Small workshops, toolrooms and packing benches move crates, dies and machine parts that are too heavy to lift by hand. One person needs to load them near the floor, push them across the shop and bring them level with a bench. We need a mobile scissor lift table for this work.

It is used indoors on level concrete, in dust and oil mist, at 5 to 40 °C. It must stand still while it is loaded and raised, stop at any height when the user lets go, and hold there. Loads travel with the deck down. A fitter must be able to secure the raised, empty deck before reaching under it.

| Need | Target or limit |
|---|---|
| Yearly volume | 1,500 |
| Rated load | 300 kg, spread out or all on the front or rear half |
| Load surface | at least 750 x 450 mm |
| Floor space in use, with everything that swings or swivels | at most 1,300 x 700 mm |
| Deck height | lowest at most 380 mm, highest at least 800 mm |
| Mass | at most 100 kg |
| Effort to raise the rated load | at most 500 N by foot or 200 N by hand |
| Time for a full lift | at most 60 s |
| Lowering | at most 0.2 m/s; worked from the push bar with at most 60 N |
| Overload | must not raise more than 450 kg from the lowest height |
| Push bar | 850 to 1,100 mm high; takes a 400 N push or pull |
| Sideways gap between the scissor arms, with what they carry, and parts that they pass | at least 25 mm (ISO 13854, fingers) |
| Duty | 20 loaded lifts a day for ten years |
| Factory cost | at most €380 |

**Design reasoning**

**What the lift asks for**

The deck must rise at least 420 mm. The ram lifts the 300 kg load, the deck and half of the arms' weight, about 330 kg in all. The hardest moment is the start, when the arms lie almost flat. A load on the rear half is the other severe case, because the upper rollers have moved forward at full height.

**One scissor, and how it is pushed**

| Choice | Taken | Also weighed | Why it loses |
|---|---|---|---|
| Scissor | one pair of frames, arms 760 mm between pins | 600 mm arms | at 800 mm they stand at 73°, with rollers only 175 mm from the hinges |
| | | two stacked scissors | twice the arms and pivots for a rise that one reaches |
| Drive | foot-pumped ram | hand-wound screw | a self-locking screw must be wound down too |
| | | battery pump | motor, battery and charger eat into €380 |
| Ram | shallow, from the base to the inner frame | upright under the deck | a 420 mm stroke plus its ends does not fit under 380 mm |
| Deck | folded 3 mm sheet, 13 kg | flat 8 mm plate, 27 kg | at this size it takes the cart to about 102 kg |

The arms swing from 8.6° to 62.5°, so the deck travels from 339 to 900 mm. When lowered, the inner arms rest on a cross tie of the outer frame, and the ram is unloaded.

**Rails that hold the rollers down**

The ram pushes only the inner frame. The outer frame then balances on the centre shaft: at the start of a lift the deck presses its front end down, so its rear rollers press upward. The base rails are therefore channels that trap the rollers. The deck's tracks are channels too, so that its rear cannot lift off. At full height the upper rollers stand under the deck's middle, and a load behind them pulls up on the front hinges, whose pins hold the deck.

The safety props lie outside the arms, where a fitter can reach them. With the outer arms 26 mm from the rails, the props' clips would leave a finger only 13 mm, so the arms stand 41 mm from the rails. That leaves 28 mm beside the clips, and 26 mm after 2 mm of side play. The rollers' hubs are 50 mm long to span the distance. When lowered, the outer arms lie over castor bolts, where hexagon heads would leave about 0.3 mm, so the bolts are countersunk into their tray.

**A ram that starts at 7.3 to 1**

At the lowest height the deck rises 7.3 mm for each millimetre of ram: 330 x 9.81 x 7.3 = 23.6 kN. A 40 mm bore (1,257 mm²) needs 18.8 MPa for this, or an estimated 19.6 MPa with friction. The relief valve is set to 24 MPa.

- **Arms:** 50 x 15 mm S355. Behind the ram's beam each carries up to 0.99 kNm: 990,000 / 6,250 mm³ = 158 MPa.
- **Rails:** 50 x 30 x 4 mm. Beside the ram's lugs a bare rail would see about 240 MPa. A flat bar welded below brings this to about 90 MPa, and leaves 150 MPa where the bar ends.
- **Roller axles:** with the load on the rear half at full height, each upper roller carries about 2,450 N, 90 mm from its arm. The 28 mm shoulder sees 102 MPa there, and the tube between the arms 127 MPa. Inside the roller's hub a plain 17.9 mm journal would see 183 MPa; a 19.5 mm neck brings this to 2,450 x 42 / 728 mm³ = 141 MPa.
- **Front beam:** at the start of a lift each hinge pushes it forward with 11.25 kN, 97 mm from the rail: 1,090,000 / 6,250 mm³ = about 175 MPa in bending, without the front plate's help.
- **Pivots:** 18 mm pins in PTFE-lined bushes. At the rod's eye, 23.6 kN / (18 x 20) = 66 MPa. The linings suit the dust and daily use.

**Thirty-two strokes of the foot**

At 1.5 s a stroke, 60 s allows 40 strokes. The ram takes 153 cm³ over its 122 mm travel.

- A 16 mm plunger with a 24.2 mm stroke gives 4.9 cm³, so about 32 strokes. Plunger and return spring need 4,250 N; through a 39 mm crank and a 417 mm pedal radius that is about 400 N, or an estimated 420 N with friction.
- A 12 mm plunger would take 56 strokes.
- A 20 mm plunger would need about 600 N.

**Letting go stops the deck**

A trigger in the handle's corner pulls a cable. At the pump a lever pushes a pin, which lifts a ball off its seat. Springs close everything when the hand lets go. A pressure-compensated valve passes 1.5 l/min: 25,000 mm³/s / 1,257 mm² x 7.3 = 145 mm/s. A plain orifice set for the full load would lower the empty deck at under a third of that speed.

**Pieces, materials and processes**

At 1,500 a year, and with the cost limit, I use laser-cut plate, folded sheet and stock sections. Only the trigger gets its own mould.

| Pieces | Material | Process and what it asks |
|---|---|---|
| Arms, lugs | S355 plate | laser cut; pivots cut undersize and reamed in line after welding |
| Rails | S355, 4 mm | laser cut, folded; the hole near the bends is drilled afterwards |
| Deck | S235, 3 mm | laser cut, folded, corners welded and ground |
| Beams, ties | S355 and S235 stock | sawn square |
| Pivot pins, centre shaft | 42CrMo4 | turned or ground, with lead-in tapers |
| Valve block | S355 flat bar | turned and drilled; straight drillings that can be plugged |
| Cylinder | S355 drawn tube | honed in one pass; no seal crosses the vent hole |
| Rod; plunger | C45; 42CrMo4 | ground and hard chromed |
| Pump barrel | C45 hexagon bar | turned and reamed |
| Handle | S355 tube, 28 x 2 mm | bent on a 70 mm radius, chromed |
| Trigger | PA6-GF30 | moulded, straight pull |

Bought parts include the 125 mm wheels, braked swivel castors, bushes, seals, lowering valve, cable, balls and fasteners.

**Order of assembly**

1. Weld the frames, ream the pivots, coat with fits masked, press in the bushes.
2. Build, fill, bleed and test the hydraulic unit on the bench.
3. Feed the outer frame's rollers into the rails, then fit wheels and castors to the base.
4. Lower in the inner frame, then fit the centre shaft and front hinge pins.
5. Pin in the ram and the pump lever.
6. Slide the deck over the upper rollers and pin it.
7. Fit handle, pedal and cable; test under load.

**Check against the brief**

| Target | Verdict |
|---|---|
| 300 kg, either half | to be tested; arms 158 MPa, rails 150 MPa, roller axles 141 MPa and front beam 175 MPa by hand, weld toes and deck still to be worked out |
| Load surface | met, 855 x 500 mm (at least 750 x 450) |
| Floor space | met, about 1,156 x 580 mm with pedal and castors at their widest (at most 1,300 x 700) |
| Deck height | met, 339 and 900 mm (limits 380 and 800) |
| Mass | met, 88 kg (at most 100) |
| Effort, time | to be tested; about 420 N, and 48 s at 1.5 s a stroke |
| Lowering speed | met, 0.145 m/s at the lowest height, where it is fastest (at most 0.2) |
| Trigger force | to be tested; estimated 40 N |
| Overload | to be tested; 24 / 19.6 x 330 - 30 = 374 kg |
| Push bar | height met, 972 mm (850 to 1,100); 400 N to be tested: 148 MPa at the tube's foot, bracket seat to be worked out before release |
| 25 mm gap | met, 26 mm between the arms, where spacers keep at least 25 mm, and 26 mm from the props' clips to the rails after side play |
| Duty | to be tested; 20 x 365 x 10 = 73,000 lifts, for which fatigue at the weld toes must first be worked out |
| Standing still, holding height | to be tested; two castors have brakes, and the ball seats' leakage isn't known |
| Securing the empty deck | met from about 760 mm up, lowered onto the props: 30 x 9.81 / tan 45° = 294 N on two 6 mm steel props |
| Surroundings | 5 to 40 °C and oil mist suit the NBR and polyurethane seals; wear by dust to be tested |
| Volume, cost | not costed; stock sections, bought castors and the foot pump serve both, but quotes must show €380 before release |

Weak spots:

- The props hold only an empty deck, and lock only in the upper part of the travel.
- The relief valve guards a lift from the bottom. Near the top the ratio is 2.6 to 1, and the same pressure could raise over three times the rated load. This stays open: the buyer must say whether a 300 kg load plate, not in the model yet, is enough, or the relief pressure must fall with height.
- The pedal is heaviest on the first strokes. A lighter one would need more of them.
- From the top of the push bar to the trigger's finger grips is 106 to 133 mm, wide for a small hand. This needs trying with users; if they can't span it, the grips must move nearer the bar.
- At full height and full load the table is for level floors only.

design.py (build123d, millimetres) builds the pieces and their assembly, and ends with product, the parts list, where each made piece names the folder of its shop programs. Its other words: bodies: what moves as one, the first standing still; joins: how the copies of a body hold; joints: a tree, each at 0 in the pose drawn; stops: copies that meet at the end of a range; loops: pins that close a linkage; couples: gears, screws, belts and cables; followers: pushed along until they touch; rolls: how it runs on the floor; springs: their two ends; cables: drawn only; order: each copy with the way it comes from, and how far; show: about six seconds of the product at work; along: threaded on before the wire is fixed; carries: the load of its use; yearly: how many are made in a year; spec: the ratings, loads, sizes and flows of such a product; turn: leaves its place by turning. Part 1 of 3:

FILE: design.py
"""Mobile hydraulic scissor lift table, 300 kg. x runs from the deck's front edge to the handle."""
from math import acos, asin, atan2, cos, degrees, hypot, radians, sin, sqrt, tan

from build123d import *


# Scissor
ARM_L, ARM_W, ARM_T, ARM_END, ARM_TAPER = 760, 50, 15, 20, 40  # ARM_L: between the end pins
ARM_ANGLE = 35.7
HINGE_X, HINGE_Z = 78, 198
INNER_Y, OUTER_Y = 93, 134  # inside faces of the arms; a finger fits between the props' clips and the rails
PIVOT_D, PIN_D, PIN_HEAD_D, PIN_HEAD_H, PIN_TAIL = 18, 17.9, 22, 4, 6
PIN_LEAD = (2, 0.6)  # length and depth of the taper that leads a pin through its bush, or past a seal
BUSH_D, LONG_BUSH = 20, 20  # the pivots turn in wrapped bushes ISO 3547, pressed into H7 seats
AXLE_D, AXLE_NECK, STUB_HEAD, TOP_AXLE_D = 19.9, 19.5, 25, 28  # where an axle sits in its arm, inside the roller's hub, and its shoulders
CLIP_D, CLIP_W, END_PLAY = 12, 1.35, 1  # groove for an E-clip DIN 6799 12
SHORT_PIN, CENTRE_HOLE = 40, 3  # longer pins keep the centre hole that they are turned on
LUG_T, LUG_GAP, LUG_R = 8, 1, 20
STOP_TIE, STOP_TIE_AT, STOP_TIE_TOP = (30, 15), 143, 18  # the inner arms rest on this tie when lowered
LOW_TIE, LOW_TIE_AT = (15, 10), 297
CENTRE_TUBE, SPACER, SPACER_L = (30, 4), (25, 3), 25
LIFT_BEAM, LIFT_BEAM_AT = (60, 40, 4), 80
ROD_EYE, LIFT_LUG_T, LIFT_LUG_Y, LIFT_LUG_R = (128, 52), 10, 16, 18  # along and above the inner arm
ROLLER_D, ROLLER_W, ROLLER_HUB_D, ROLLER_L = 41, 18, 26, 50
PROP_L, PROP_T, PROP_TOP = 355, 6, 17
PROP_NOTCH = (16, 10)  # length and depth; it lies behind the clip
PROP_CLIP_AT, PROP_CLIP_W, PROP_CLIP_T, PROP_CLIP_GAP = 143, 20, 3, 10

# Base
RAIL_H, RAIL_W, RAIL_T, RAIL_Y, RAIL_HOLE = 50, 30, 4, 220, 23
BASE_FRONT, BASE_REAR, END_T, END_W = 50, 860, 6, 478
FRONT_BEAM, FRONT_X = (60, 25, 3), 92
REAR_BEAM, RAM_X, RAM_Z = (60, 30, 4), 725, 102
STIFFENER, STIFFENER_FROM, STIFFENER_Y, STIFFENER_MITRE = (30, 12), 434, 203, 33
TRAY_T, TRAY_W, TRAY_NOTCH = 6, 494, (22, 34)
RAM_LUG_T, RAM_LUG_Y, RAM_LUG_R = 10, 41, 24
FORK_Y, FORK_GAP, FORK_T, FORK_FOOT = 178, 52, 6, 35
FRONT_GAP = FORK_GAP + 0.6  # room for coat and weld pull, which the axle bolt takes up
GUARD_T, FRONT_GUARD_L, FRONT_GUARD_H = 3, 39, 45

# Wheels and castors
WHEEL_D, WHEEL_W, WHEEL_RIM, WHEEL_HUB, AXLE_HOLE = 125, 40, 103, 51, 10.5
CASTOR_X, CASTOR_Y, CASTOR_TRAIL, CASTOR_T = 806, 182, 31, 3.5
CASTOR_PLATE, CASTOR_BOLTS, CASTOR_HOLE, CASTOR_HEAD = (90, 124, 5), (70, 100), 9, 18  # countersunk, as the arms pass over the bolts
TOE_GUARD_L, TOE_GUARD_H, TOE_GUARD_R, TOE_GUARD_GAP = 140, 50, 3, 1
BRAKE_ANGLE, BRAKE_L, BRAKE_W, BRAKE_T, CAM_D, CAM_T, CAM_PEG = 47, 124, 24, 3, 50, 4.5, 5
CAM_RISE, CAM_TRACK, CAM_CREST, CAM_NOSE, BRAKE_SLEEVE = 2, 19, 9, 3, (15, 22, 1.5)
PAD_D, PAD_T, PAD_AT, BRAKE_PLAY = 10, 4, 14, 0.2  # the cam's two fingers reach through guard and fork to the hub

# Deck
DECK_L, DECK_W, DECK_H, DECK_T, DECK_GAP, DECK_HIGHEST = 855, 500, 50, 3, 0.3, 900
TRACK_FROM, TRACK_TO, TRACK_TIE = 390, 848, (40, 6)  # ties hand the tracks' load to the skirts
RIB, RIB_L, RIB_X = (25, 25, 2.5), 486, 310

# Handle
HANDLE_X, HANDLE_Z, HANDLE_Y, HANDLE_H, HANDLE_LEAN = 903, 215, 195, 750, 8
HANDLE_D, HANDLE_WALL, HANDLE_R = 28, 2, 70
FOOT_D, FOOT_H, FOOT_SPIGOT, FOOT_THREAD, FOOT_DRILL = 40, 16, (23.7, 20), 28, 10.2
BRACKET_W, BRACKET_T, BRACKET_TAIL, BRACKET_LEGS, BRACKET_HOLE = 64, 5, 24, (46, 32), 13
PANEL, PANEL_AT, PANEL_SCREWS, PANEL_HOLE, PANEL_PILOT = (410, 277, 1.5), 276, 220, 5.5, 4.1
CABLE_CLIP, CABLE_CLIP_L, CABLE_CLIPS_AT = (14, 1.5), 16, (186, 512)
CLIP_SLIT, WIRE_SLIT = 7, 2.5  # a finished cable goes in sideways
TRIGGER_Y, TRIGGER_H, TRIGGER_W, TRIGGER_WALL, TRIGGER_PIN = 170, 690, 16, 3, 5
TRIGGER_GAP, TRIGGER_SHEET, TRIGGER_FLOOR, TRIGGER_DRAFT, TRIGGER_CORNER = 19, 2, 33, 1, 3
NIPPLE_AT, NIPPLE_D, WIRE_FAN, ADJUSTER_HOLE = (-27, -6.5), 7, 20, 6.5
FERRULE_STEM, ADJUSTER_STEM = 12, 28  # the wire's slack is set at the pump

# Pedal
LEVER, LEVER_FROM, LEVER_R, LEVER_BEND, LEVER_SOCKET = (25, 25, 2), 15, 75, 15, 45  # square bar: width, height, corner
LEVER_SWING, CHEEK_T, CHEEK_L, HUB_D, HUB_L = 37, 8, 70, 28, 58
CRANK_R, CRANK_ANGLE, CRANK_HOLE, PUMP_ROLLER = 39, -103, 12, (24, 24, 14)
CRANK_PIN, CRANK_HEAD, CRANK_CLIP = 11.9, 16, (9, 1.15)  # groove for an E-clip DIN 6799 9
PEDAL_D, PEDAL_R, PEDAL_IN, PEDAL_BOLT_AT, PEDAL_HOLE, PEDAL_SOCKET = 18, 30, 43, 17, 8.5, (18.25, 44)
PEDAL_KNEE, PEDAL_REACH, PEDAL_SPLAY, PEDAL_END = 55, 203, 44.5, 46
GRIP_D, GRIP_L = 28, 116

# Hydraulic unit: z runs from the ram pin toward the rod
LEG_W, LEG_T = 50, 10
HOLD_BACK, HOLD_BACK_HOLE = (-18, 28), 6  # a 5 rod through both legs holds the pump spring in while the ram pin is fitted or drawn
BLOCK_AT, BLOCK_TOP, BLOCK_H, BLOCK_W, BLOCK_L = 190, 40, 100, 80, 60
SPIGOT_D, SPIGOT_L, SOCKET_FLOOR, THREAD_RELIEF = 69.9, 10, 50, (50.6, 5)
TANK_SEAL, TANK_SEAL_AT, CAP_SEAL_AT = (66, 2.5, 3.15), 3, 8  # a seal: groove diameter, cord, groove width
CYLINDER_D, BORE, CYLINDER_L, CYLINDER_THREAD = 50, 40, 232, 24
CYLINDER_SEAL = (45, 2.5, 1.9)  # in the socket's floor: recess diameter, cord, depth
VENT_D, VENT_AT, HONED_L, MOUTH = 6, 204, 196, (42, 4)  # the mouth is wider than the seal: diameter, length of its taper
TANK_D, TANK_WALL, TANK_L, TANK_SEAT, FILL_D, FILL_AT = 75, 3, 220, (70, 20), 8, 185
CAP_SPIGOT, CAP_FLANGE, CAP_L, CAP_AF, CAP_FLOOR = 18, 12, 52, 50, 24
ROD_BORE, ROD_D, ROD_NOSE, ROD_THREAD, ROD_RELIEF = 30, 29.9, 18, (20, 1.5, 24), (17.6, 4.15)
ROD_NECK, ROD_NECK_AT, ROD_TAPER = 28, 16, 4  # the eye is slimmer than the seals that pass over it
ROD_SEAL, ROD_SEAL_AT, ROD_WIPER = (34, 2.5, 3.15), 36, (30, 40, 8)
PISTON_D, PISTON_HEAD, PISTON_NECK, PISTON_L, PISTON_TAP = 39.9, 30, 37, 70, (28, 34)
PISTON_SEAL, PISTON_SEAL_AT, PISTON_LIP, CUP_ROOM = (30, 40, 6), 4, 35, 1  # a U-cup or wiper: bore, outside, height
CUP_STRETCH = 0.7  # a piston's cup is moulded so much under its groove
PUMP_X, PUMP_BORE, PUMP_DEPTH, PUMP_PORT = -35, 16, 80, 6
BARREL_AF, NOSE_D, BARREL_THREAD, BARREL_RELIEF, BARREL_RING = 35, 28, (22, 1.5, 14), (19.6, 3), (22, 27, 1.5)
PLUNGER_D, PLUNGER_L, PLUNGER_HEAD, PLUNGER_FILLET = 15.95, 84, (22, 34), 0.8
PLUNGER_SEAL, PLUNGER_SEAL_AT, PLUNGER_WIPER = (16, 22, 4), 8, (16, 22, 4)  # both sit in the barrel's mouth
SEAT_FLANGE, SEAT_SPIGOT, SEAT_BORE = (40, 4), (29, 4), 16
VALVE_Z, PORT_R, DRILL_POINT = 28, 29, 140  # plane of the cross drillings; circle of the tank ports
INLET_SEAT, OUTLET_SEAT, RELIEF_SEAT, RELEASE_SEAT = 39, -12, -7, 29
RELIEF_X, RELEASE_X, RELEASE_Y, RETURN_Z = -27, 3, 11.5, 23
INLET, OUTLET, RELIEF, RELEASE = (4, 6, 6.8), (6, 8, 10.5), (3.5, 8, 10.5), (3, 6, 6.8)  # throat, ball, chamber
# Each seat is drawn as drilled; its ball is struck into it once, after the block is welded, coated and flushed
BALL_LIFT, PUMP_POCKET, INLET_SCREW, STRAINER, STRAINER_THREAD = 1.2, 19, (8, 4), (6.5, 16), (5, 0.8, 5)
REGULATOR_THREAD, REGULATOR_BODY = (13.16, 1.337, 8), (15, 31)  # G1/4
PLUG_L, PLUG_RING, CAP_NUT, RELIEF_SCREW, RETURN_D = 12, (12, 16, 1.5), (12, 16, 13.5), 25, 4.5
SPOT_FACE = (22, 0.5)  # under each copper ring but the barrel's
RELEASE_BORE, RELEASE_PIN_D, RELEASE_BODY, RELEASE_NOSE, RELEASE_TRAVEL = 8, 7.95, 17, (2, 27.6), 3
RELEASE_COLLAR, RELEASE_HEAD, RELEASE_DOME, RELEASE_LEAD = 11, (16, 3.5), 3.5, 0.6
RELEASE_SEAL, RELEASE_SEAL_AT = (5.5, 1.5, 2), 7
ROCKER_T, ROCKER_W, ROCKER_L, ROCKER_LEG = 6, 58, 14, 30
ROCKER_OFFSET, ROCKER_DEPTH, CABLE_X = 11, 15.5, -40  # its pivot lies this far under the release pin, and under its own back
ROCKER_PIN, ROCKER_HOLE, WIRE_HOLE = 6, 6.5, 5
ANCHOR_T, ANCHOR_AT = 6, 90

# Springs: wire, outside diameter, active coils, free length, fitted length
PUMP_SPRING = (3.5, 37, 8, 127, 90)
INLET_SPRING = (0.35, 5.6, 8, 13.5, 12)  # opens at 0.15 bar, so that a dry pump primes
OUTLET_SPRING = (0.6, 8, 20, 39.5, 36.2)  # opens at 0.2 bar
RELIEF_SPRING = (2, 10, 4, 18.4, 15.5)  # set to 240 bar; the rated load needs 196 at the lowest height
RELEASE_SPRING = (0.5, 5.6, 3, 8.8, 6.6)
RETURN_SPRING = (1.6, 14.6, 4, 22, 16)

# Worked out
HALF = ARM_L / 2
RUN, RISE = ARM_L * cos(radians(ARM_ANGLE)), ARM_L * sin(radians(ARM_ANGLE))
DECK_ABOVE = RAIL_H / 2 + DECK_T
LOWEST = degrees(atan2(STOP_TIE_TOP, STOP_TIE_AT) + asin(ARM_W / 2 / hypot(STOP_TIE_AT, STOP_TIE_TOP))) / 2
HIGHEST = degrees(asin((DECK_HIGHEST - DECK_ABOVE - HINGE_Z) / ARM_L))
RAIL_FOOT, RAIL_L = HINGE_Z - RAIL_H / 2, BASE_REAR - BASE_FRONT - 2 * END_T
TRAY_FROM, WHEEL_Z = RAM_X + REAR_BEAM[0] / 2, WHEEL_D / 2
PROP_Y = OUTER_Y + ARM_T + END_PLAY
ROLLER_Y = PROP_Y + PROP_T + END_PLAY
LUG_L = FRONT_X + FRONT_BEAM[0] / 2 - BASE_FRONT - END_T  # the heel stands on the front beam's rear wall
TIES_X = (TRACK_FROM + 10, TRACK_TO - 60)
HINGE_GRIP = ARM_T + 2 * (LUG_GAP + LUG_T)
ROD_GRIP, RAM_GRIP = 2 * (LIFT_LUG_Y + LIFT_LUG_T), 2 * (RAM_LUG_Y + RAM_LUG_T)
SHAFT_GRIP, TOP_GRIP, STUB_GRIP = 2 * (OUTER_Y + ARM_T), ROLLER_Y + ROLLER_L - INNER_Y - ARM_T, ROLLER_Y + ROLLER_L - OUTER_Y
CRANK_GRIP = LEVER[0] + 2 * CHEEK_T
CASTOR_H, CASTOR_W = RAIL_FOOT - TRAY_T - WHEEL_Z, FORK_GAP + 2 * CASTOR_T
LEVER_STOP = hypot(BASE_REAR - RAM_X, RAIL_FOOT - RAM_Z)  # the lever rests against the rear end plate
LEVER_ANGLE = degrees(atan2(RAIL_FOOT - RAM_Z, BASE_REAR - RAM_X) - asin(LEVER[1] / 2 / LEVER_STOP))
LEVER_KNEE = round(LEVER_STOP)
CAP_AT = BLOCK_AT + BLOCK_L + TANK_L - CAP_SPIGOT
CAM_AT = CAM_RISE + BRAKE_PLAY  # from the toe guard, with the brake off
BRAKE_AT, PAD_FACE = CAM_AT + CAM_T + BRAKE_PLAY, BRAKE_PLAY - GUARD_T - CASTOR_T
SLEEVE_L = BRAKE_AT + BRAKE_T + BRAKE_SLEEVE[2]


def ram_line(arm_angle):
    """Length between the ram's pins, and its slope."""
    eye = Vector(*ROD_EYE).rotate(Axis.Z, arm_angle) + Vector(HINGE_X - RAM_X, HINGE_Z - RAM_Z)
    return eye.length, degrees(atan2(eye.Y, -eye.X))


def plunger_at(pedal):
    """Where the pump roller holds the plunger's head, with the pedal so many degrees down."""
    return -CRANK_R * cos(radians(LEVER_ANGLE + CRANK_ANGLE + RAM_ANGLE - pedal)) + PUMP_ROLLER[0] / 2


def ball_lift(valve):
    """From the edge of a seat to the centre of its ball."""
    return sqrt(valve[1] ** 2 - valve[0] ** 2) / 2


def spring_lift(valve, spring):
    """From the edge of a seat to the end of the spring in which its ball lies."""
    return ball_lift(valve) + sqrt(valve[1] ** 2 - (spring[1] - 2 * spring[0]) ** 2) / 2


RAM_L, RAM_ANGLE = ram_line(ARM_ANGLE)
ROD_L = round(ram_line(HIGHEST)[0] - CAP_AT - CAP_FLOOR, 1)  # the piston meets the cap at full height
PUMP_STROKE = plunger_at(LEVER_SWING) - plunger_at(0)
SEAT_AT = plunger_at(0) + PLUNGER_HEAD[1]
BARREL_L = round(BLOCK_AT - BARREL_RING[2] - SEAT_AT - SEAT_FLANGE[1] - SEAT_SPIGOT[1] - PUMP_STROKE, 1)  # the spring seat meets the barrel
BARREL_AT = BLOCK_AT - BARREL_RING[2] - BARREL_L
NOSE_L = round(SEAT_AT + SEAT_FLANGE[1] + PUMP_SPRING[4] - BARREL_AT, 2)
DOME_AT = ROCKER_L / 2 + RELEASE_DOME
ROCKER_X, ROCKER_Z = RELEASE_X - ROCKER_OFFSET, -(RETURN_SPRING[4] + RELEASE_HEAD[1] + DOME_AT)
ROCKER_ARM = ROCKER_X - CABLE_X
ROCKER_Y = (ROCKER_W - ROCKER_T) / 2
CABLE_Y = ROCKER_W / 2 + 1.5  # the wire runs beside the lever's cheek and hooks into it
ROCKER_SWING = degrees(acos(DOME_AT / hypot(DOME_AT + RELEASE_TRAVEL, ROCKER_OFFSET)) - atan2(ROCKER_OFFSET, DOME_AT + RELEASE_TRAVEL))
CABLE_RATIO = hypot(*NIPPLE_AT) / ROCKER_ARM
TRIGGER_SWING = ROCKER_SWING / CABLE_RATIO


def cone(d):
    """Length of a drill's point."""
    return d / 2 / tan(radians(DRILL_POINT / 2))


def chamber(valve, to_seat):
    """Depth at full diameter of a valve's chamber, whose point runs into the throat."""
    return to_seat - cone(valve[2] - valve[0])


# The valve block's drillings, by face: (place on the face, diameter, depth, tap: (d, pitch, depth) or None)
SPIGOT_TOP, SIDE, WELL = BLOCK_L + SPIGOT_L, BLOCK_W / 2, SOCKET_FLOOR - CYLINDER_SEAL[2]
RELIEF_PORT, RETURN_PORT = -sqrt(PORT_R ** 2 - RELIEF_X ** 2), sqrt(PORT_R ** 2 - RELEASE_X ** 2)
PLUG_TAP = (12, 1.5, 14)
OUTLET_MOUTH, RELIEF_MOUTH, RETURN_MOUTH = (BLOCK_TOP, 0, VALVE_Z), (RELIEF_X, -SIDE, VALVE_Z), (RELEASE_X, SIDE, RETURN_Z)
DRILLINGS = {
    (0, 0, 1): [((PUMP_X, 0, 0), 20.5, PUMP_POCKET, (22, 1.5, 16)),  # pump barrel
                ((-PORT_R, 0, PUMP_POCKET), INLET[2], chamber(INLET, INLET_SEAT - PUMP_POCKET), (INLET_SCREW[0], 1.25, INLET_SCREW[1] + 2)),
                ((-PORT_R, 0, PUMP_POCKET), INLET[0], INLET_SEAT - PUMP_POCKET + 3, None),
                ((RELEASE_X, RELEASE_Y, 0), RELEASE_BORE, RETURN_Z + 2, None)],
    (0, 0, -1): [((-PORT_R, 0, SPIGOT_TOP), 4.2, SPIGOT_TOP - INLET_SEAT - 3, (*STRAINER_THREAD[:2], STRAINER_THREAD[2] + 2)),  # suction
                 ((RELIEF_X, RELIEF_PORT, SPIGOT_TOP), RETURN_D, SPIGOT_TOP - VALVE_Z, None),
                 ((RELEASE_X, RETURN_PORT, SPIGOT_TOP), RETURN_D, SPIGOT_TOP - RETURN_Z, None),
                 ((0, 0, WELL), RETURN_D, WELL - VALVE_Z, None),  # delivery
                 ((RELEASE_X, RELEASE_Y, WELL), 11.8, REGULATOR_THREAD[2] + 4.2, (*REGULATOR_THREAD[:2], REGULATOR_THREAD[2] + 2.1)),
                 ((RELEASE_X, RELEASE_Y, WELL), RELEASE[2], chamber(RELEASE, WELL - RELEASE_SEAT), None),
                 ((RELEASE_X, RELEASE_Y, WELL), RELEASE[0], WELL - RETURN_Z - 2, None)],
    (-1, 0, 0): [(OUTLET_MOUTH, *SPOT_FACE, None), (OUTLET_MOUTH, OUTLET[2], chamber(OUTLET, BLOCK_TOP - OUTLET_SEAT), PLUG_TAP),
                 (OUTLET_MOUTH, OUTLET[0], BLOCK_TOP + PORT_R - 1, None)],
    (0, 1, 0): [(RELIEF_MOUTH, *SPOT_FACE, None), (RELIEF_MOUTH, RELIEF[2], chamber(RELIEF, SIDE + RELIEF_SEAT), (12, 1.5, 15)),
                (RELIEF_MOUTH, RELIEF[0], SIDE - 2, None)],
    (0, -1, 0): [(RETURN_MOUTH, *SPOT_FACE, None), (RETURN_MOUTH, 10.5, 17, PLUG_TAP),  # return from the release valve
                 (RETURN_MOUTH, RETURN_D, SIDE - RELEASE_Y, None)],
}

UP = (Align.CENTER, Align.CENTER, Align.MIN)
CUT = Mode.SUBTRACT


# Features, used inside a BuildPart
def step(d, z0, z1, mode=Mode.ADD):
    """A round length along z."""
    with BuildPart(mode=Mode.PRIVATE) as piece:
        with Locations((0, 0, z0)):
            Cylinder(d / 2, z1 - z0, align=UP)
    add(piece.part, mode=mode)


def groove(root, outside, z0, width):
    """An outside groove, from z0 upward."""
    step(outside + 1, z0, z0 + width, CUT)
    step(root, z0, z0 + width)


def taper(d0, d1, z0, z1, mode=Mode.ADD):
    """A conical length along z."""
    with BuildPart(mode=Mode.PRIVATE) as piece:
        with Locations((0, 0, z0)):
            Cone(d0 / 2, d1 / 2, z1 - z0, align=UP)
    add(piece.part, mode=mode)


def shank(d, z0, z1):
    """A round length that ends in a lead-in."""
    length, depth = PIN_LEAD
    step(d, z0, z1 - length)
    taper(d, d - 2 * depth, z1 - length, z1)


def centre_hole(z):
    with Locations(Pos(0, 0, z) * Rot(180, 0, 0)):
        Cone(CENTRE_HOLE * tan(radians(30)), 0, CENTRE_HOLE, align=UP, mode=CUT)


def rims(piece, d, *heights):
    """The circular edges of diameter d at these heights."""
    return [e for e in piece.edges().filter_by(GeomType.CIRCLE)
            if abs(2 * e.radius - d) < 1e-3 and any(abs(e.arc_center.Z - z) < 1e-3 for z in heights)]


def corners(sketch, *points):
    return [sketch.vertices().sort_by_distance((*p, 0))[0] for p in points]


# Stock shapes
def box_tube(section, length):
    w, h, wall = section
    with BuildPart() as tube:
        with BuildSketch():
            RectangleRounded(w, h, 1.5 * wall)
            RectangleRounded(w - 2 * wall, h - 2 * wall, 0.5 * wall, mode=CUT)
        extrude(amount=length / 2, both=True)
    return tube.part


def sleeve(bore, d, length):
    with BuildPart() as tube:
        Cylinder(d / 2, length, align=UP)
        Hole(bore / 2)
    return tube.part


def channel(width, leg, t, length):
    """A U folded at an inside radius of t: back on z = 0, legs up, bends along x."""
    with BuildPart() as folded:
        with BuildSketch(Plane.YZ) as section:
            Rectangle(width, leg, align=(Align.CENTER, Align.MIN))
            fillet(section.vertices().group_by(Axis.Y)[0], 2 * t)
            with Locations((0, t + leg)):
                RectangleRounded(width - 2 * t, 2 * leg, t, mode=CUT)
        extrude(amount=length / 2, both=True)
    return folded.part


def coil(spring):
    wire, d, _, _, fitted = spring
    return sleeve(d - 2 * wire, d, fitted)

def headed_pin(grip, d=PIN_D, head=PIN_HEAD_D, clip=(CLIP_D, CLIP_W)):
    """Head under z = 0, groove for an E-clip beyond the grip."""
    with BuildPart() as pin:
        step(head, -PIN_HEAD_H, 0)
        shank(d, 0, grip + PIN_TAIL)
        chamfer(rims(pin, head, -PIN_HEAD_H), 0.8)
        groove(clip[0], d, grip + END_PLAY, clip[1])
        if grip > SHORT_PIN:
            centre_hole(grip + PIN_TAIL)
    return pin.part


def axle(grip, *shoulders):
    """A roller's axle: its shoulders (diameter, from, to), a neck inside the hub, then the journal and the groove for an E-clip."""
    with BuildPart() as bar:
        for shoulder in shoulders:
            step(*shoulder)
        step(AXLE_NECK, 0, grip - LONG_BUSH - END_PLAY)
        shank(PIN_D, 0, grip + PIN_TAIL)
        groove(CLIP_D, PIN_D, grip + END_PLAY, CLIP_W)
        centre_hole(grip + PIN_TAIL)
    return bar.part

# Base
def make_rail():
    with BuildPart() as rail:
        add(channel(RAIL_H, RAIL_W, RAIL_T, RAIL_L))
        with Locations((HINGE_X - (BASE_FRONT + BASE_REAR) / 2, 0)):
            Hole(RAIL_HOLE / 2)  # lets the hinge pin in
    return rail.part


def cross_plate(width):
    with BuildPart() as plate:
        with BuildSketch():
            RectangleRounded(width, RAIL_H, 2)
        extrude(amount=END_T)
    return plate.part


def make_front_plate():
    return cross_plate(2 * RAIL_Y)


def make_end_plate():
    return cross_plate(END_W)


def make_front_beam():
    return box_tube(FRONT_BEAM, 2 * FORK_Y + FRONT_GAP)


def make_rear_beam():
    return box_tube(REAR_BEAM, 2 * STIFFENER_Y)


def make_rail_stiffener():
    length = TRAY_FROM - STIFFENER_FROM
    with BuildPart() as bar:
        Box(*STIFFENER, length + STIFFENER[0], align=UP)
        split(bisect_by=Plane(Pos(0, 0, length) * Rot(0, -STIFFENER_MITRE, 0)), keep=Keep.BOTTOM)
    return bar.part


def make_castor_tray():
    with BuildPart() as tray:
        with BuildSketch() as outline:
            Rectangle(BASE_REAR - TRAY_FROM, TRAY_W, align=(Align.MIN, Align.CENTER))
            fillet(outline.vertices(), 6)
            with Locations((BASE_REAR - TRAY_FROM, 0)):
                RectangleRounded(2 * TRAY_NOTCH[0], TRAY_NOTCH[1], 4, mode=CUT)  # for the pump lever
            with Locations(*[(CASTOR_X - TRAY_FROM, s * CASTOR_Y) for s in (-1, 1)]), GridLocations(*CASTOR_BOLTS, 2, 2):
                Circle(CASTOR_HOLE / 2, mode=CUT)
        extrude(amount=TRAY_T)
        chamfer(rims(tray, CASTOR_HOLE, TRAY_T), (CASTOR_HEAD - CASTOR_HOLE) / 2)
    return tray.part


def make_ram_lug():
    r, beam, tray = RAM_LUG_R, RAIL_FOOT - REAR_BEAM[1] - RAM_Z, RAIL_FOOT - TRAY_T - RAM_Z
    back, tail = TRAY_FROM - RAM_X, BASE_REAR - RAM_X - 10
    with BuildPart() as lug:
        with BuildSketch() as outline:
            Polygon((-r, beam), (-r, -r), (r / 2, -r), (tail, tray - 12), (tail, tray), (back, tray), (back, beam), align=None)
            fillet(corners(outline, (-r, -r), (r / 2, -r)), 22)
            Circle(PIVOT_D / 2, mode=CUT)
        extrude(amount=RAM_LUG_T / 2, both=True)
    return lug.part


def make_hinge_lug():
    front = BASE_FRONT + END_T - HINGE_X
    with BuildPart() as lug:
        with BuildSketch() as outline:
            with Locations((front, 0)):
                Rectangle(LUG_L, RAIL_H, align=(Align.MIN, Align.CENTER))
            fillet(corners(outline, (front + LUG_L, RAIL_H / 2)), LUG_R)
            Circle(PIVOT_D / 2, mode=CUT)
        extrude(amount=LUG_T / 2, both=True)
    return lug.part


def fork_leg(top):
    with BuildPart() as leg:
        with BuildSketch():
            with Locations((0, FORK_FOOT - WHEEL_Z)):
                Rectangle(FRONT_BEAM[0], top - FORK_FOOT, align=(Align.CENTER, Align.MIN))
            Circle(AXLE_HOLE / 2, mode=CUT)
        extrude(amount=FORK_T / 2, both=True)
    return leg.part


def make_outer_fork_leg():
    return fork_leg(RAIL_FOOT)


def make_inner_fork_leg():
    return fork_leg(RAIL_FOOT - FRONT_BEAM[1])


def make_front_guard():
    return channel(FRONT_GAP + 2 * FORK_T, FRONT_GUARD_L, GUARD_T, FRONT_GUARD_H)


def make_handle_bracket():
    """Upside down: the handle's foot stands on z = 0. The legs' front edges lie on the end plate."""
    def front(depth):
        return (BASE_REAR - HANDLE_X) / cos(radians(HANDLE_LEAN)) + depth * tan(radians(HANDLE_LEAN))

    bend, (deep, shallow) = 2 * BRACKET_T, BRACKET_LEGS
    with BuildPart() as bracket:
        add(channel(BRACKET_W, deep, BRACKET_T, 2 * BRACKET_W))
        with BuildSketch(Plane.XZ):
            Polygon((front(bend), 0), (BRACKET_TAIL, 0), (BRACKET_TAIL, shallow), (front(deep), deep), (front(bend), bend), align=None)
        extrude(amount=BRACKET_W, both=True, mode=Mode.INTERSECT)
        Hole(BRACKET_HOLE / 2)
    return bracket.part


def make_toe_guard():
    """A band round the castor wheel, with its ends butted at the front."""
    with BuildPart() as band:
        with BuildSketch():
            RectangleRounded(TOE_GUARD_L, CASTOR_W + 2 * GUARD_T, TOE_GUARD_R + GUARD_T)
            RectangleRounded(TOE_GUARD_L - 2 * GUARD_T, CASTOR_W, TOE_GUARD_R, mode=CUT)
            with Locations((-TOE_GUARD_L / 2, 0)):
                Rectangle(4 * GUARD_T, TOE_GUARD_GAP, mode=CUT)
        extrude(amount=TOE_GUARD_H / 2, both=True)
        with Locations(Plane.XZ):
            Hole(AXLE_HOLE / 2)
        with Locations(Plane.XZ), GridLocations(0, 2 * PAD_AT, 1, 2):
            Cylinder(AXLE_HOLE / 2, CASTOR_W, align=UP, mode=CUT)  # for the brake's fingers
    return band.part


# Scissor
def make_arm():
    end, shoulder = HALF + ARM_END, HALF - ARM_TAPER
    with BuildPart() as arm:
        with BuildSketch() as outline:
            half = [(shoulder, -ARM_W / 2), (end, -17), (end, 17), (shoulder, ARM_W / 2)]
            Polygon(*half, *[(-x, -y) for x, y in half], align=None)
            fillet([v for v in outline.vertices() if abs(v.X) > HALF], 18)
            with GridLocations(HALF, 0, 3, 1):
                Circle(BUSH_D / 2, mode=CUT)
        extrude(amount=ARM_T / 2, both=True)
    return arm.part


def tie(section):
    with BuildPart() as bar:
        Box(*section, 2 * OUTER_Y)
    return bar.part


def make_stop_tie():
    return tie(STOP_TIE)


def make_low_tie():
    return tie(LOW_TIE)


def make_centre_tube():
    return sleeve(CENTRE_TUBE[0] - 2 * CENTRE_TUBE[1], CENTRE_TUBE[0], 2 * INNER_Y)


def make_spacer():
    return sleeve(SPACER[0] - 2 * SPACER[1], SPACER[0], SPACER_L)


def make_lift_beam():
    return box_tube(LIFT_BEAM, 2 * INNER_Y)


def make_lift_lug():
    """About the rod's eye; its notch sits on the top and the back of the lift beam."""
    r, back, top = LIFT_LUG_R, LIFT_BEAM_AT + LIFT_BEAM[0] / 2 - ROD_EYE[0], LIFT_BEAM[1] / 2 - ROD_EYE[1]
    toe, heel = back - LIFT_BEAM[0] + 6, top - LIFT_BEAM[1] + 6
    with BuildPart() as lug:
        with BuildSketch() as outline:
            Polygon((toe, top), (back, top), (back, heel), (back + 14, heel), (r, -15), (r, r), (-20, r), (toe, top + 10), align=None)
            fillet(corners(outline, (r, -15), (r, r), (-20, r)), r)
            Circle(PIVOT_D / 2, mode=CUT)
        extrude(amount=LIFT_LUG_T / 2, both=True)
    return lug.part


def make_stub_axle():
    """Put in from inside the arm, and welded round its head; the prop turns on its step."""
    return axle(STUB_GRIP, (STUB_HEAD, -PIN_HEAD_H, 0), (AXLE_D, 0, STUB_GRIP - ROLLER_L - END_PLAY))


def make_top_axle():
    """Put in from outside the arm, and welded round its shoulder."""
    return axle(TOP_GRIP, (AXLE_D, END_PLAY - ARM_T, 0), (TOP_AXLE_D, 0, TOP_GRIP - ROLLER_L - END_PLAY))


def make_centre_shaft():
    with BuildPart() as bar:
        shank(PIN_D, 0, SHAFT_GRIP / 2 + PIN_TAIL)
        groove(CLIP_D, PIN_D, SHAFT_GRIP / 2 + END_PLAY, CLIP_W)
        mirror(about=Plane.XY)
    return bar.part


def make_hinge_pin():
    return headed_pin(HINGE_GRIP)


def make_rod_pin():
    return headed_pin(ROD_GRIP)


def make_ram_pin():
    return headed_pin(RAM_GRIP)


def make_roller():
    with BuildPart() as roller:
        step(ROLLER_HUB_D, 0, ROLLER_L)
        step(ROLLER_D, ROLLER_L - ROLLER_W, ROLLER_L)
        chamfer(rims(roller, ROLLER_D, ROLLER_L - ROLLER_W, ROLLER_L), 1)
        Hole(BUSH_D / 2)
    return roller.part


def make_prop():
    """Swung back at full height, it lies between the roller's axle and the rear end plate and holds the empty deck up.
    Swung back up to 140 lower, it rides on the plate until its notch drops over it."""
    (length, depth), notch = PROP_NOTCH, PROP_CLIP_AT - HALF
    with BuildPart() as prop:
        with BuildSketch() as outline:
            Polygon((ARM_END, -17), (ARM_END, PROP_TOP), (8 - PROP_L, PROP_TOP), (-PROP_L, PROP_TOP - 8),
                    (12 - PROP_L, -ARM_W / 2), (-PROP_L / 2, -ARM_W / 2), align=None)
            fillet(outline.vertices().group_by(Axis.X)[-1], 16)
            Circle(BUSH_D / 2, mode=CUT)
            with Locations((notch, PROP_TOP)):
                RectangleRounded(length, 2 * depth, 2, mode=CUT)
        extrude(amount=PROP_T / 2, both=True)
    return prop.part


def make_prop_clip():
    """An L: its foot lies under the arm, and the prop drops in behind its upright."""
    reach = ARM_T + PROP_CLIP_GAP + PROP_CLIP_T
    with BuildPart() as clip:
        add(channel(2 * reach, ARM_W, PROP_CLIP_T, PROP_CLIP_W))
        split(bisect_by=Plane.XZ, keep=Keep.BOTTOM)
    return clip.part


# Deck
def make_deck():
    """Upside down. The side skirts lap the ends of the front and rear skirts."""
    bend = 2 * DECK_T  # each corner is welded shut, bend relief and all, and ground round; the weld metal is left out
    with BuildPart() as deck:
        add(channel(DECK_W, DECK_H, DECK_T, DECK_L - 2 * bend))
        add(channel(DECK_L, DECK_H, DECK_T, DECK_W - 2 * bend), rotation=(0, 0, 90))
        with Locations((0, 0, bend)):
            with GridLocations(0, DECK_W - DECK_T, 1, 2):
                Box(DECK_L, DECK_T, DECK_H - bend, align=UP)
            with GridLocations(DECK_L - DECK_T, 0, 2, 1):
                Box(DECK_T, DECK_W - 2 * (DECK_T + DECK_GAP), DECK_H - bend, align=UP)
    return deck.part


def make_deck_track():
    return channel(RAIL_H, RAIL_W, RAIL_T, TRACK_TO - TRACK_FROM)


def make_track_tie():
    with BuildPart() as bar:
        Box(*TRACK_TIE, DECK_W / 2 - DECK_T - RAIL_Y, align=UP)
    return bar.part


def make_deck_rib():
    return box_tube(RIB, RIB_L)


# Handle
def panel_screws():
    return [(s * HANDLE_Y, PANEL_AT + k * PANEL_SCREWS / 2) for s in (-1, 1) for k in (-1, 1)]


def make_handle():
    with BuildPart() as handle:
        with BuildLine(Plane.YZ):
            FilletPolyline((-HANDLE_Y, FOOT_H), (-HANDLE_Y, HANDLE_H), (HANDLE_Y, HANDLE_H), (HANDLE_Y, FOOT_H), radius=HANDLE_R)
        with BuildSketch(Plane.XY.offset(FOOT_H)), Locations((0, -HANDLE_Y)):
            Circle(HANDLE_D / 2)
            Circle(HANDLE_D / 2 - HANDLE_WALL, mode=CUT)
        sweep()
        with BuildSketch(Plane.YZ), Locations(*panel_screws()):
            Circle(PANEL_PILOT / 2)
        extrude(amount=-HANDLE_D, mode=CUT)
    return handle.part


def make_handle_foot():
    with BuildPart() as foot:
        step(FOOT_D, 0, FOOT_H)
        step(FOOT_SPIGOT[0], FOOT_H, FOOT_H + FOOT_SPIGOT[1])
        chamfer(rims(foot, FOOT_D, FOOT_H) + rims(foot, FOOT_SPIGOT[0], FOOT_H + FOOT_SPIGOT[1]), 1.5)
        Hole(FOOT_DRILL / 2)
        step(12, 0, FOOT_THREAD, CUT)  # M12
    return foot.part


def make_guard_panel():
    with BuildPart() as panel:
        with BuildSketch():
            RectangleRounded(*PANEL[:2], 3)
            with GridLocations(2 * HANDLE_Y, PANEL_SCREWS, 2, 2):
                Circle(PANEL_HOLE / 2, mode=CUT)
        extrude(amount=PANEL[2])
    return panel.part


def make_cable_clip():
    """Open toward the deck."""
    with BuildPart() as clip:
        add(sleeve(CABLE_CLIP[0] - 2 * CABLE_CLIP[1], CABLE_CLIP[0], CABLE_CLIP_L))
        Box(CABLE_CLIP[0], CLIP_SLIT, CABLE_CLIP_L, align=(Align.MIN, Align.CENTER, Align.MIN), mode=CUT)
    return clip.part


def make_trigger_bracket():
    """A U under the trigger's pivot; its cheeks follow the inside of the handle's bend."""
    t, pivot = TRIGGER_SHEET, TRIGGER_FLOOR + TRIGGER_SHEET
    touch = sqrt(HANDLE_D ** 2 - TRIGGER_GAP ** 2) / 2
    centre = (HANDLE_Y - HANDLE_R - TRIGGER_Y, HANDLE_H - HANDLE_R - TRIGGER_H + pivot)
    r, tube, front, top = HANDLE_R - touch, HANDLE_Y - TRIGGER_Y - HANDLE_D / 2, NIPPLE_AT[0] - 2, -12
    crest = (top, centre[1] + sqrt(r ** 2 - (top - centre[0]) ** 2))
    with BuildPart() as bracket:
        add(channel(TRIGGER_GAP + 2 * t, 3 * pivot, t, 4 * pivot))
        with BuildSketch(Plane.XZ):
            with BuildLine():
                Polyline(crest, (front + 8, 7 * t), (front, 4 * t), (front, 0), (tube, 0), (tube, 3 * t), (centre[0] + r, 3 * t), (centre[0] + r, centre[1]))
                RadiusArc(crest, (centre[0] + r, centre[1]), r)
            make_face()
            with Locations((0, pivot)):
                Circle(TRIGGER_PIN / 2, mode=CUT)
        extrude(amount=TRIGGER_GAP, both=True, mode=Mode.INTERSECT)
        with BuildSketch(Plane.XZ.offset(-TRIGGER_GAP / 2)):  # this cheek shuts the nipple's pocket
            Polygon((front, 4 * t), (top, 4 * t), (top, pivot + 4), (front, pivot - 1), align=None)
        extrude(amount=-t)
        with BuildSketch():
            with Locations((NIPPLE_AT[0] + 5, 0)):
                SlotOverall(24, TRIGGER_GAP - 3 * t)
        extrude(amount=t)
        with Locations((NIPPLE_AT[0], 0)):
            Hole(ADJUSTER_HOLE / 2)
            Box(2 * ADJUSTER_HOLE, WIRE_SLIT, t, align=(Align.MAX, Align.CENTER, Align.MIN), mode=CUT)
    return bracket.part


def trigger_outline(corner=0):
    fingers = [(-92, -59), (-78, -49), (-64, -40), (-50, -32)]
    with BuildSketch() as outline:
        with BuildLine():
            back = ThreePointArc((0, 8), (-65, -17), (-120, -71))
            Polyline(back @ 1, (-110, -77), fingers[0])
            for a, b in zip(fingers, fingers[1:]):
                SagittaArc(a, b, 1.5)
            heel = Polyline(fingers[-1], (-38, -21), (-17, -21), (-12, -TRIGGER_FLOOR), (-3, -TRIGGER_FLOOR), (8, -3), (8, 2))
            ThreePointArc(heel @ 1, (5, 6.5), back @ 0)
        make_face()
        if corner:
            fillet(outline.vertices().filter_by(lambda v: v.Y < -10), corner)
    return outline.sketch


def wire_fan(half):
    """Below the nipple: the room in which the wire swings as the trigger is pulled."""
    return [(-half, 0), (-half, -16), (half + 16 * tan(radians(WIRE_FAN)), -16), (half, 0)]


def make_trigger():
    """A moulded shell about its pivot, open toward the deck; its heel rests on the bracket's floor."""
    outline, sharp, hollow = trigger_outline(TRIGGER_CORNER), trigger_outline(), TRIGGER_W - TRIGGER_WALL
    with BuildPart() as trigger:
        extrude(outline, TRIGGER_W, taper=TRIGGER_DRAFT)
        with BuildSketch(Plane.XY.offset(hollow)) as pocket:
            add(sharp)
            offset(amount=-TRIGGER_WALL, kind=Kind.INTERSECTION)
            Circle(TRIGGER_PIN / 2 + 4, mode=CUT)
            with Locations(NIPPLE_AT):
                Circle(NIPPLE_D / 2 + 2.5, mode=CUT)
                Polygon(*wire_fan(4), align=None, mode=CUT)
            fillet(pocket.vertices(), 1.5)
        extrude(amount=-hollow, taper=-TRIGGER_DRAFT, mode=CUT)
        fillet(trigger.edges().filter_by_position(Axis.Z, hollow - 0.01, hollow + 0.01), 0.8)
        Cone(TRIGGER_PIN / 2 + 0.4, TRIGGER_PIN / 2 + 0.25, TRIGGER_W, align=UP, mode=CUT)
        with BuildSketch(), Locations(NIPPLE_AT):
            Circle(NIPPLE_D / 2 + 0.3)
            Polygon(*wire_fan(1.5), align=None)
        extrude(amount=hollow, taper=TRIGGER_DRAFT, mode=CUT)
    return trigger.part


# Pedal
SOCKET = Pos(LEVER_KNEE, 0, LEVER_R) * Rot(0, -LEVER_BEND, 0) * Pos(0, 0, -LEVER_R)  # the end of the lever's bend


def make_pump_lever():
    bore, depth = PEDAL_SOCKET
    with BuildPart() as lever:
        with BuildLine(Plane.XZ):
            straight = Line((LEVER_FROM, 0), (LEVER_KNEE, 0))
            bend = JernArc(straight @ 1, (1, 0), LEVER_R, LEVER_BEND)
            PolarLine(bend @ 1, LEVER_SOCKET, LEVER_BEND)
        with BuildSketch(Plane.YZ.offset(LEVER_FROM)):
            RectangleRounded(*LEVER)
        sweep()
        with Locations(SOCKET * Pos(LEVER_SOCKET, 0, 0) * Rot(0, -90, 0)):  # the pedal bar's socket
            Cylinder(bore / 2, depth, align=UP, mode=CUT)
        with Locations(SOCKET * Pos(PEDAL_BOLT_AT, 0, 0) * Rot(90, 0, 0)):
            Cylinder(PEDAL_HOLE / 2, LEVER[0], align=UP, mode=CUT)
    return lever.part


CRANK = Vector(CRANK_R, 0).rotate(Axis.Z, CRANK_ANGLE)


def make_lever_cheek():
    with BuildPart() as cheek:
        with BuildSketch() as outline:
            points = [(-22, 25), (CRANK.X - 14, CRANK.Y - 17), (CRANK.X + 14, CRANK.Y - 10), (22, -16), (CHEEK_L, -8), (CHEEK_L, 8)]
            Polygon(*points, align=None)
            fillet(corners(outline, points[0]), 22)
            fillet(corners(outline, *points[1:4]), 11)
            Circle(HUB_D / 2 + 0.1, mode=CUT)
            with Locations(CRANK):
                Circle(CRANK_HOLE / 2, mode=CUT)
        extrude(amount=CHEEK_T / 2, both=True)
    return cheek.part


def make_lever_hub():
    with BuildPart() as hub:
        add(sleeve(BUSH_D, HUB_D, HUB_L))
        chamfer(rims(hub, HUB_D, 0, HUB_L), 0.8)
    return hub.part


def make_crank_pin():
    return headed_pin(CRANK_GRIP, CRANK_PIN, CRANK_HEAD, CRANK_CLIP)


def make_pump_roller():
    d, width, bore = PUMP_ROLLER
    with BuildPart() as roller:
        add(sleeve(bore, d, width))
        chamfer(rims(roller, d, 0, width), 0.8)
    return roller.part


PEDAL_PATH = [(-PEDAL_IN, 0), (PEDAL_KNEE, 0), (PEDAL_REACH, (PEDAL_REACH - PEDAL_KNEE) * tan(radians(PEDAL_SPLAY))), (PEDAL_REACH, -PEDAL_END)]


def make_pedal_bar():
    with BuildPart() as bar:
        with BuildLine():
            FilletPolyline(*PEDAL_PATH, radius=PEDAL_R)
        with BuildSketch(Plane.YZ.offset(-PEDAL_IN)):
            Circle(PEDAL_D / 2)
        sweep()
        with Locations(Pos(PEDAL_BOLT_AT - LEVER_SOCKET, 0, 0) * Rot(90, 0, 0)):
            Cylinder(8 / 2, 2 * PEDAL_D, mode=CUT)  # M8: the bolt draws the bar against the socket's wall
    return bar.part

# Hydraulic unit
def make_valve_block():
    with BuildPart() as block:
        with Locations((BLOCK_TOP, 0)):
            Box(BLOCK_H, BLOCK_W, BLOCK_L, align=(Align.MAX, Align.CENTER, Align.MIN))
        step(SPIGOT_D, BLOCK_L, SPIGOT_TOP)
        chamfer(rims(block, SPIGOT_D, SPIGOT_TOP), 1)
        groove(TANK_SEAL[0], SPIGOT_D, BLOCK_L + TANK_SEAL_AT, TANK_SEAL[2])
        step(CYLINDER_D, SOCKET_FLOOR, SPIGOT_TOP, CUT)  # M50 x 1.5
        step(THREAD_RELIEF[0], SOCKET_FLOOR, SOCKET_FLOOR + THREAD_RELIEF[1], CUT)
        step(CYLINDER_SEAL[0], WELL, SOCKET_FLOOR, CUT)
        for way, holes in DRILLINGS.items():
            for place, d, depth, tap in holes:
                with Locations(Plane(place, z_dir=way)):
                    Cylinder(d / 2, depth, align=UP, mode=CUT)
                    if tap:
                        Cylinder(tap[0] / 2, tap[2], align=UP, mode=CUT)
                    if d < 20:
                        with Locations((0, 0, depth)):
                            Cone(d / 2, 0, cone(d), align=UP, mode=CUT)
        chamfer(rims(block, RELEASE_BORE, 0), RELEASE_LEAD)
    return block.part


def make_ram_leg():
    with BuildPart() as leg:
        with BuildSketch():
            Rectangle(LEG_W, BLOCK_AT, align=(Align.CENTER, Align.MIN))
            Circle(LEG_W / 2)
            Circle(BUSH_D / 2, mode=CUT)
            with Locations((ROCKER_X, BLOCK_AT + ROCKER_Z)):
                Circle(ROCKER_PIN / 2, mode=CUT)
            with Locations(HOLD_BACK):
                Circle(HOLD_BACK_HOLE / 2, mode=CUT)
        extrude(amount=LEG_T / 2, both=True)
    return leg.part


def make_cable_anchor():
    """About the cable's hole, which the wire's Z fitting passes; its top edge is welded under the far leg."""
    top, out = -CABLE_X - LEG_W / 2, SIDE - CABLE_Y
    with BuildPart() as anchor:
        with BuildSketch() as outline:
            Polygon((top, out), (-9, out), (-9, -7.5), (top, -7.5), align=None)
            fillet(outline.vertices().group_by(Axis.X)[0], 5)
            Circle(ADJUSTER_HOLE / 2, mode=CUT)
        extrude(amount=ANCHOR_T)
    return anchor.part


def make_cylinder():
    """Honed tube, M50 x 1.5 at both ends; the cross hole vents the rod's side to the tank, and takes a pin spanner DIN 1810 B."""
    mouth, lead = MOUTH
    with BuildPart() as tube:
        add(sleeve(BORE, CYLINDER_D, CYLINDER_L))
        taper(BORE, mouth, HONED_L, HONED_L + lead, CUT)
        step(mouth, HONED_L + lead, CYLINDER_L, CUT)
        chamfer(rims(tube, CYLINDER_D, 0, CYLINDER_L) + rims(tube, mouth, CYLINDER_L), 1)
        with Locations(Plane.YZ * Pos(0, VENT_AT, 0)):
            Cylinder(VENT_D / 2, CYLINDER_D, align=UP, mode=CUT)
    return tube.part


def make_reservoir():
    seat, depth = TANK_SEAT
    with BuildPart() as tube:
        add(sleeve(TANK_D - 2 * TANK_WALL, TANK_D, TANK_L))
        step(seat, 0, depth, CUT)
        step(seat, TANK_L - depth, TANK_L, CUT)
        chamfer(rims(tube, seat, 0, TANK_L), 0.8)
        with Locations(Plane.YZ * Pos(0, FILL_AT, 0)):
            Cylinder(FILL_D / 2, TANK_D, align=UP, mode=CUT)
    return tube.part


def make_cylinder_cap():
    with BuildPart() as cap:
        step(SPIGOT_D, 0, CAP_SPIGOT)
        step(TANK_D, CAP_SPIGOT, CAP_SPIGOT + CAP_FLANGE)
        with BuildSketch(Plane.XY.offset(CAP_SPIGOT + CAP_FLANGE)):
            RegularPolygon(CAP_AF / 2, 6, major_radius=False)
        extrude(amount=CAP_L - CAP_SPIGOT - CAP_FLANGE)
        chamfer(rims(cap, SPIGOT_D, 0), 1)
        groove(TANK_SEAL[0], SPIGOT_D, CAP_SEAL_AT, TANK_SEAL[2])
        Hole(ROD_BORE / 2)
        step(CYLINDER_D, 0, CAP_FLOOR, CUT)  # M50 x 1.5
        step(THREAD_RELIEF[0], CAP_FLOOR - THREAD_RELIEF[1], CAP_FLOOR, CUT)
        step(ROD_SEAL[0], ROD_SEAL_AT, ROD_SEAL_AT + ROD_SEAL[2], CUT)
        step(ROD_WIPER[1], CAP_L - ROD_WIPER[2], CAP_L, CUT)
    return cap.part


def make_piston():
    tapped, drilled = PISTON_TAP
    with BuildPart() as piston:
        step(PISTON_LIP, 0, PISTON_SEAL_AT)  # the cup is stretched over this lip
        step(PISTON_D, PISTON_SEAL_AT, PISTON_HEAD)
        step(PISTON_NECK, PISTON_HEAD, PISTON_L)
        chamfer(rims(piston, PISTON_LIP, 0) + rims(piston, PISTON_NECK, PISTON_L), 1)
        groove(PISTON_SEAL[0], PISTON_D, PISTON_SEAL_AT, PISTON_SEAL[2] + CUP_ROOM)
        step(ROD_THREAD[0] - ROD_THREAD[1], PISTON_L - drilled, PISTON_L, CUT)
        step(ROD_THREAD[0], PISTON_L - tapped, PISTON_L, CUT)  # M20 x 1.5, fitted with thread lock
    return piston.part


def make_piston_rod():
    (d, _, length), neck = ROD_THREAD, ROD_L - ROD_NECK_AT
    with BuildPart() as rod:
        step(ROD_D, 0, neck - ROD_TAPER)
        taper(ROD_D, ROD_NECK, neck - ROD_TAPER, neck)
        step(ROD_NECK, neck, ROD_L + ROD_NOSE)
        step(d, -length, 0)  # M20 x 1.5
        chamfer(rims(rod, ROD_NECK, ROD_L + ROD_NOSE), 2)
        chamfer(rims(rod, d, -length), 1.2)
        groove(ROD_RELIEF[0], d, -ROD_RELIEF[1], ROD_RELIEF[1])
        with Locations(Plane.XZ * Pos(0, ROD_L, 0)):
            Hole(BUSH_D / 2)
    return rod.part


def make_pump_barrel():
    d, _, length = BARREL_THREAD
    with BuildPart() as barrel:
        step(NOSE_D, 0, NOSE_L)
        with BuildSketch(Plane.XY.offset(NOSE_L)):
            RegularPolygon(BARREL_AF / 2, 6, major_radius=False)
        extrude(amount=BARREL_L - NOSE_L)
        step(d, BARREL_L, BARREL_L + length)  # M22 x 1.5
        groove(BARREL_RELIEF[0], d, BARREL_L + BARREL_RING[2], BARREL_RELIEF[1])
        Hole(PUMP_PORT / 2)
        step(PUMP_BORE, 0, PUMP_DEPTH, CUT)
        with Locations((0, 0, PUMP_DEPTH)):
            Cone(PUMP_BORE / 2, 0, cone(PUMP_BORE), align=UP, mode=CUT)
        step(PLUNGER_WIPER[1], 0, PLUNGER_WIPER[2], CUT)
        step(PLUNGER_SEAL[1], PLUNGER_SEAL_AT, PLUNGER_SEAL_AT + PLUNGER_SEAL[2] + CUP_ROOM, CUT)
        chamfer(rims(barrel, d, BARREL_L + length), 1)
        chamfer(rims(barrel, NOSE_D, 0), 0.5)
    return barrel.part


def make_plunger():
    head, head_l = PLUNGER_HEAD
    with BuildPart() as plunger:
        step(head, -head_l, 0)
        shank(PLUNGER_D, 0, PLUNGER_L)
        fillet(rims(plunger, PLUNGER_D, 0), PLUNGER_FILLET)
        chamfer(rims(plunger, head, -head_l), 1)
        centre_hole(PLUNGER_L)
    return plunger.part


def make_spring_seat():
    (flange, t), (spigot, h) = SEAT_FLANGE, SEAT_SPIGOT
    with BuildPart() as seat:
        step(flange, 0, t)
        step(spigot, t, t + h)
        chamfer(rims(seat, spigot, t + h), 0.8)
        Hole(SEAT_BORE / 2)
        chamfer(rims(seat, SEAT_BORE, 0), PLUNGER_FILLET)
    return seat.part


def make_release_pin():
    """z = 0 is the block's rear face, with the pin at rest."""
    head = -RETURN_SPRING[4] - RELEASE_HEAD[1]
    with BuildPart() as pin:
        step(RELEASE_NOSE[0], RELEASE_BODY, RELEASE_NOSE[1])
        step(RELEASE_PIN_D, -RELEASE_TRAVEL, RELEASE_BODY)
        step(RELEASE_COLLAR, -RETURN_SPRING[4], -RELEASE_TRAVEL)
        step(RELEASE_HEAD[0], head, -RETURN_SPRING[4])
        with Locations((0, 0, head)):
            Sphere(RELEASE_DOME)
        chamfer(rims(pin, RELEASE_PIN_D, RELEASE_BODY), RELEASE_LEAD)
        groove(RELEASE_SEAL[0], RELEASE_PIN_D, RELEASE_SEAL_AT, RELEASE_SEAL[2])
    return pin.part


def make_release_lever():
    """A U astride its pivot: the front edge of its back presses the release pin, and the cable pulls its long cheek. It is greased."""
    with BuildPart() as lever:
        add(channel(ROCKER_W, ROCKER_LEG, ROCKER_T, ROCKER_L))
        with BuildSketch(Plane.XZ.offset(-ROCKER_Y)), Locations((0, ROCKER_DEPTH + ROCKER_ARM)):
            Rectangle(ROCKER_L, ROCKER_ARM, align=(Align.CENTER, Align.MAX))
            Circle(ROCKER_L / 2)
            Circle(WIRE_HOLE / 2, mode=CUT)  # for the cable's Z fitting
        extrude(amount=ROCKER_T / 2, both=True)
        with Locations(Plane.XZ * Pos(0, ROCKER_DEPTH, 0)):
            Hole(ROCKER_HOLE / 2)
    return lever.part


def make_pump_spring():
    return coil(PUMP_SPRING)


def make_inlet_spring():
    return coil(INLET_SPRING)


def make_outlet_spring():
    return coil(OUTLET_SPRING)


def make_relief_spring():
    return coil(RELIEF_SPRING)


def make_release_spring():
    return coil(RELEASE_SPRING)


def make_return_spring():
    return coil(RETURN_SPRING)


# Bought parts
HEXAGONS = {6: (10, 4), 8: (13, 5.3), 10: (16, 6.4), 12: (18, 7.5)}  # across flats, height of a bolt's head
WASHER = (13, 24, 2.5)
LOCK_NUTS = {8: (6.8, 9.2), 10: (8.4, 11.4)}  # height of the hexagon, and overall


def make_bolt(d, length):
    with BuildPart() as bolt:
        with BuildSketch():
            RegularPolygon(HEXAGONS[d][0] / 2, 6, major_radius=False)
        extrude(amount=HEXAGONS[d][1])
        step(d, -length, 0)
    return bolt.part


def make_castor_bolt():
    """M8 x 25 with a countersunk head, whose top is z = 0."""
    d, length, socket = 8, 25, 5
    with BuildPart() as screw:
        step(d, -length, 0)
        taper(d, CASTOR_HEAD, (d - CASTOR_HEAD) / 2, 0)
        with BuildSketch():
            RegularPolygon(socket / 2, 6, major_radius=False)
        extrude(amount=-3, mode=CUT)
    return screw.part


def make_nut(d, hexagon, overall=None):
    with BuildPart() as nut:
        with BuildSketch():
            RegularPolygon(HEXAGONS[d][0] / 2, 6, major_radius=False)
        extrude(amount=hexagon)
        if overall:
            step(HEXAGONS[d][0] - 1, hexagon, overall)
        Hole(d / 2)
    return nut.part


def make_cap_nut(d, height, depth):
    with BuildPart() as nut:
        add(make_nut(d, height))
        step(d, depth, height)
    return nut.part
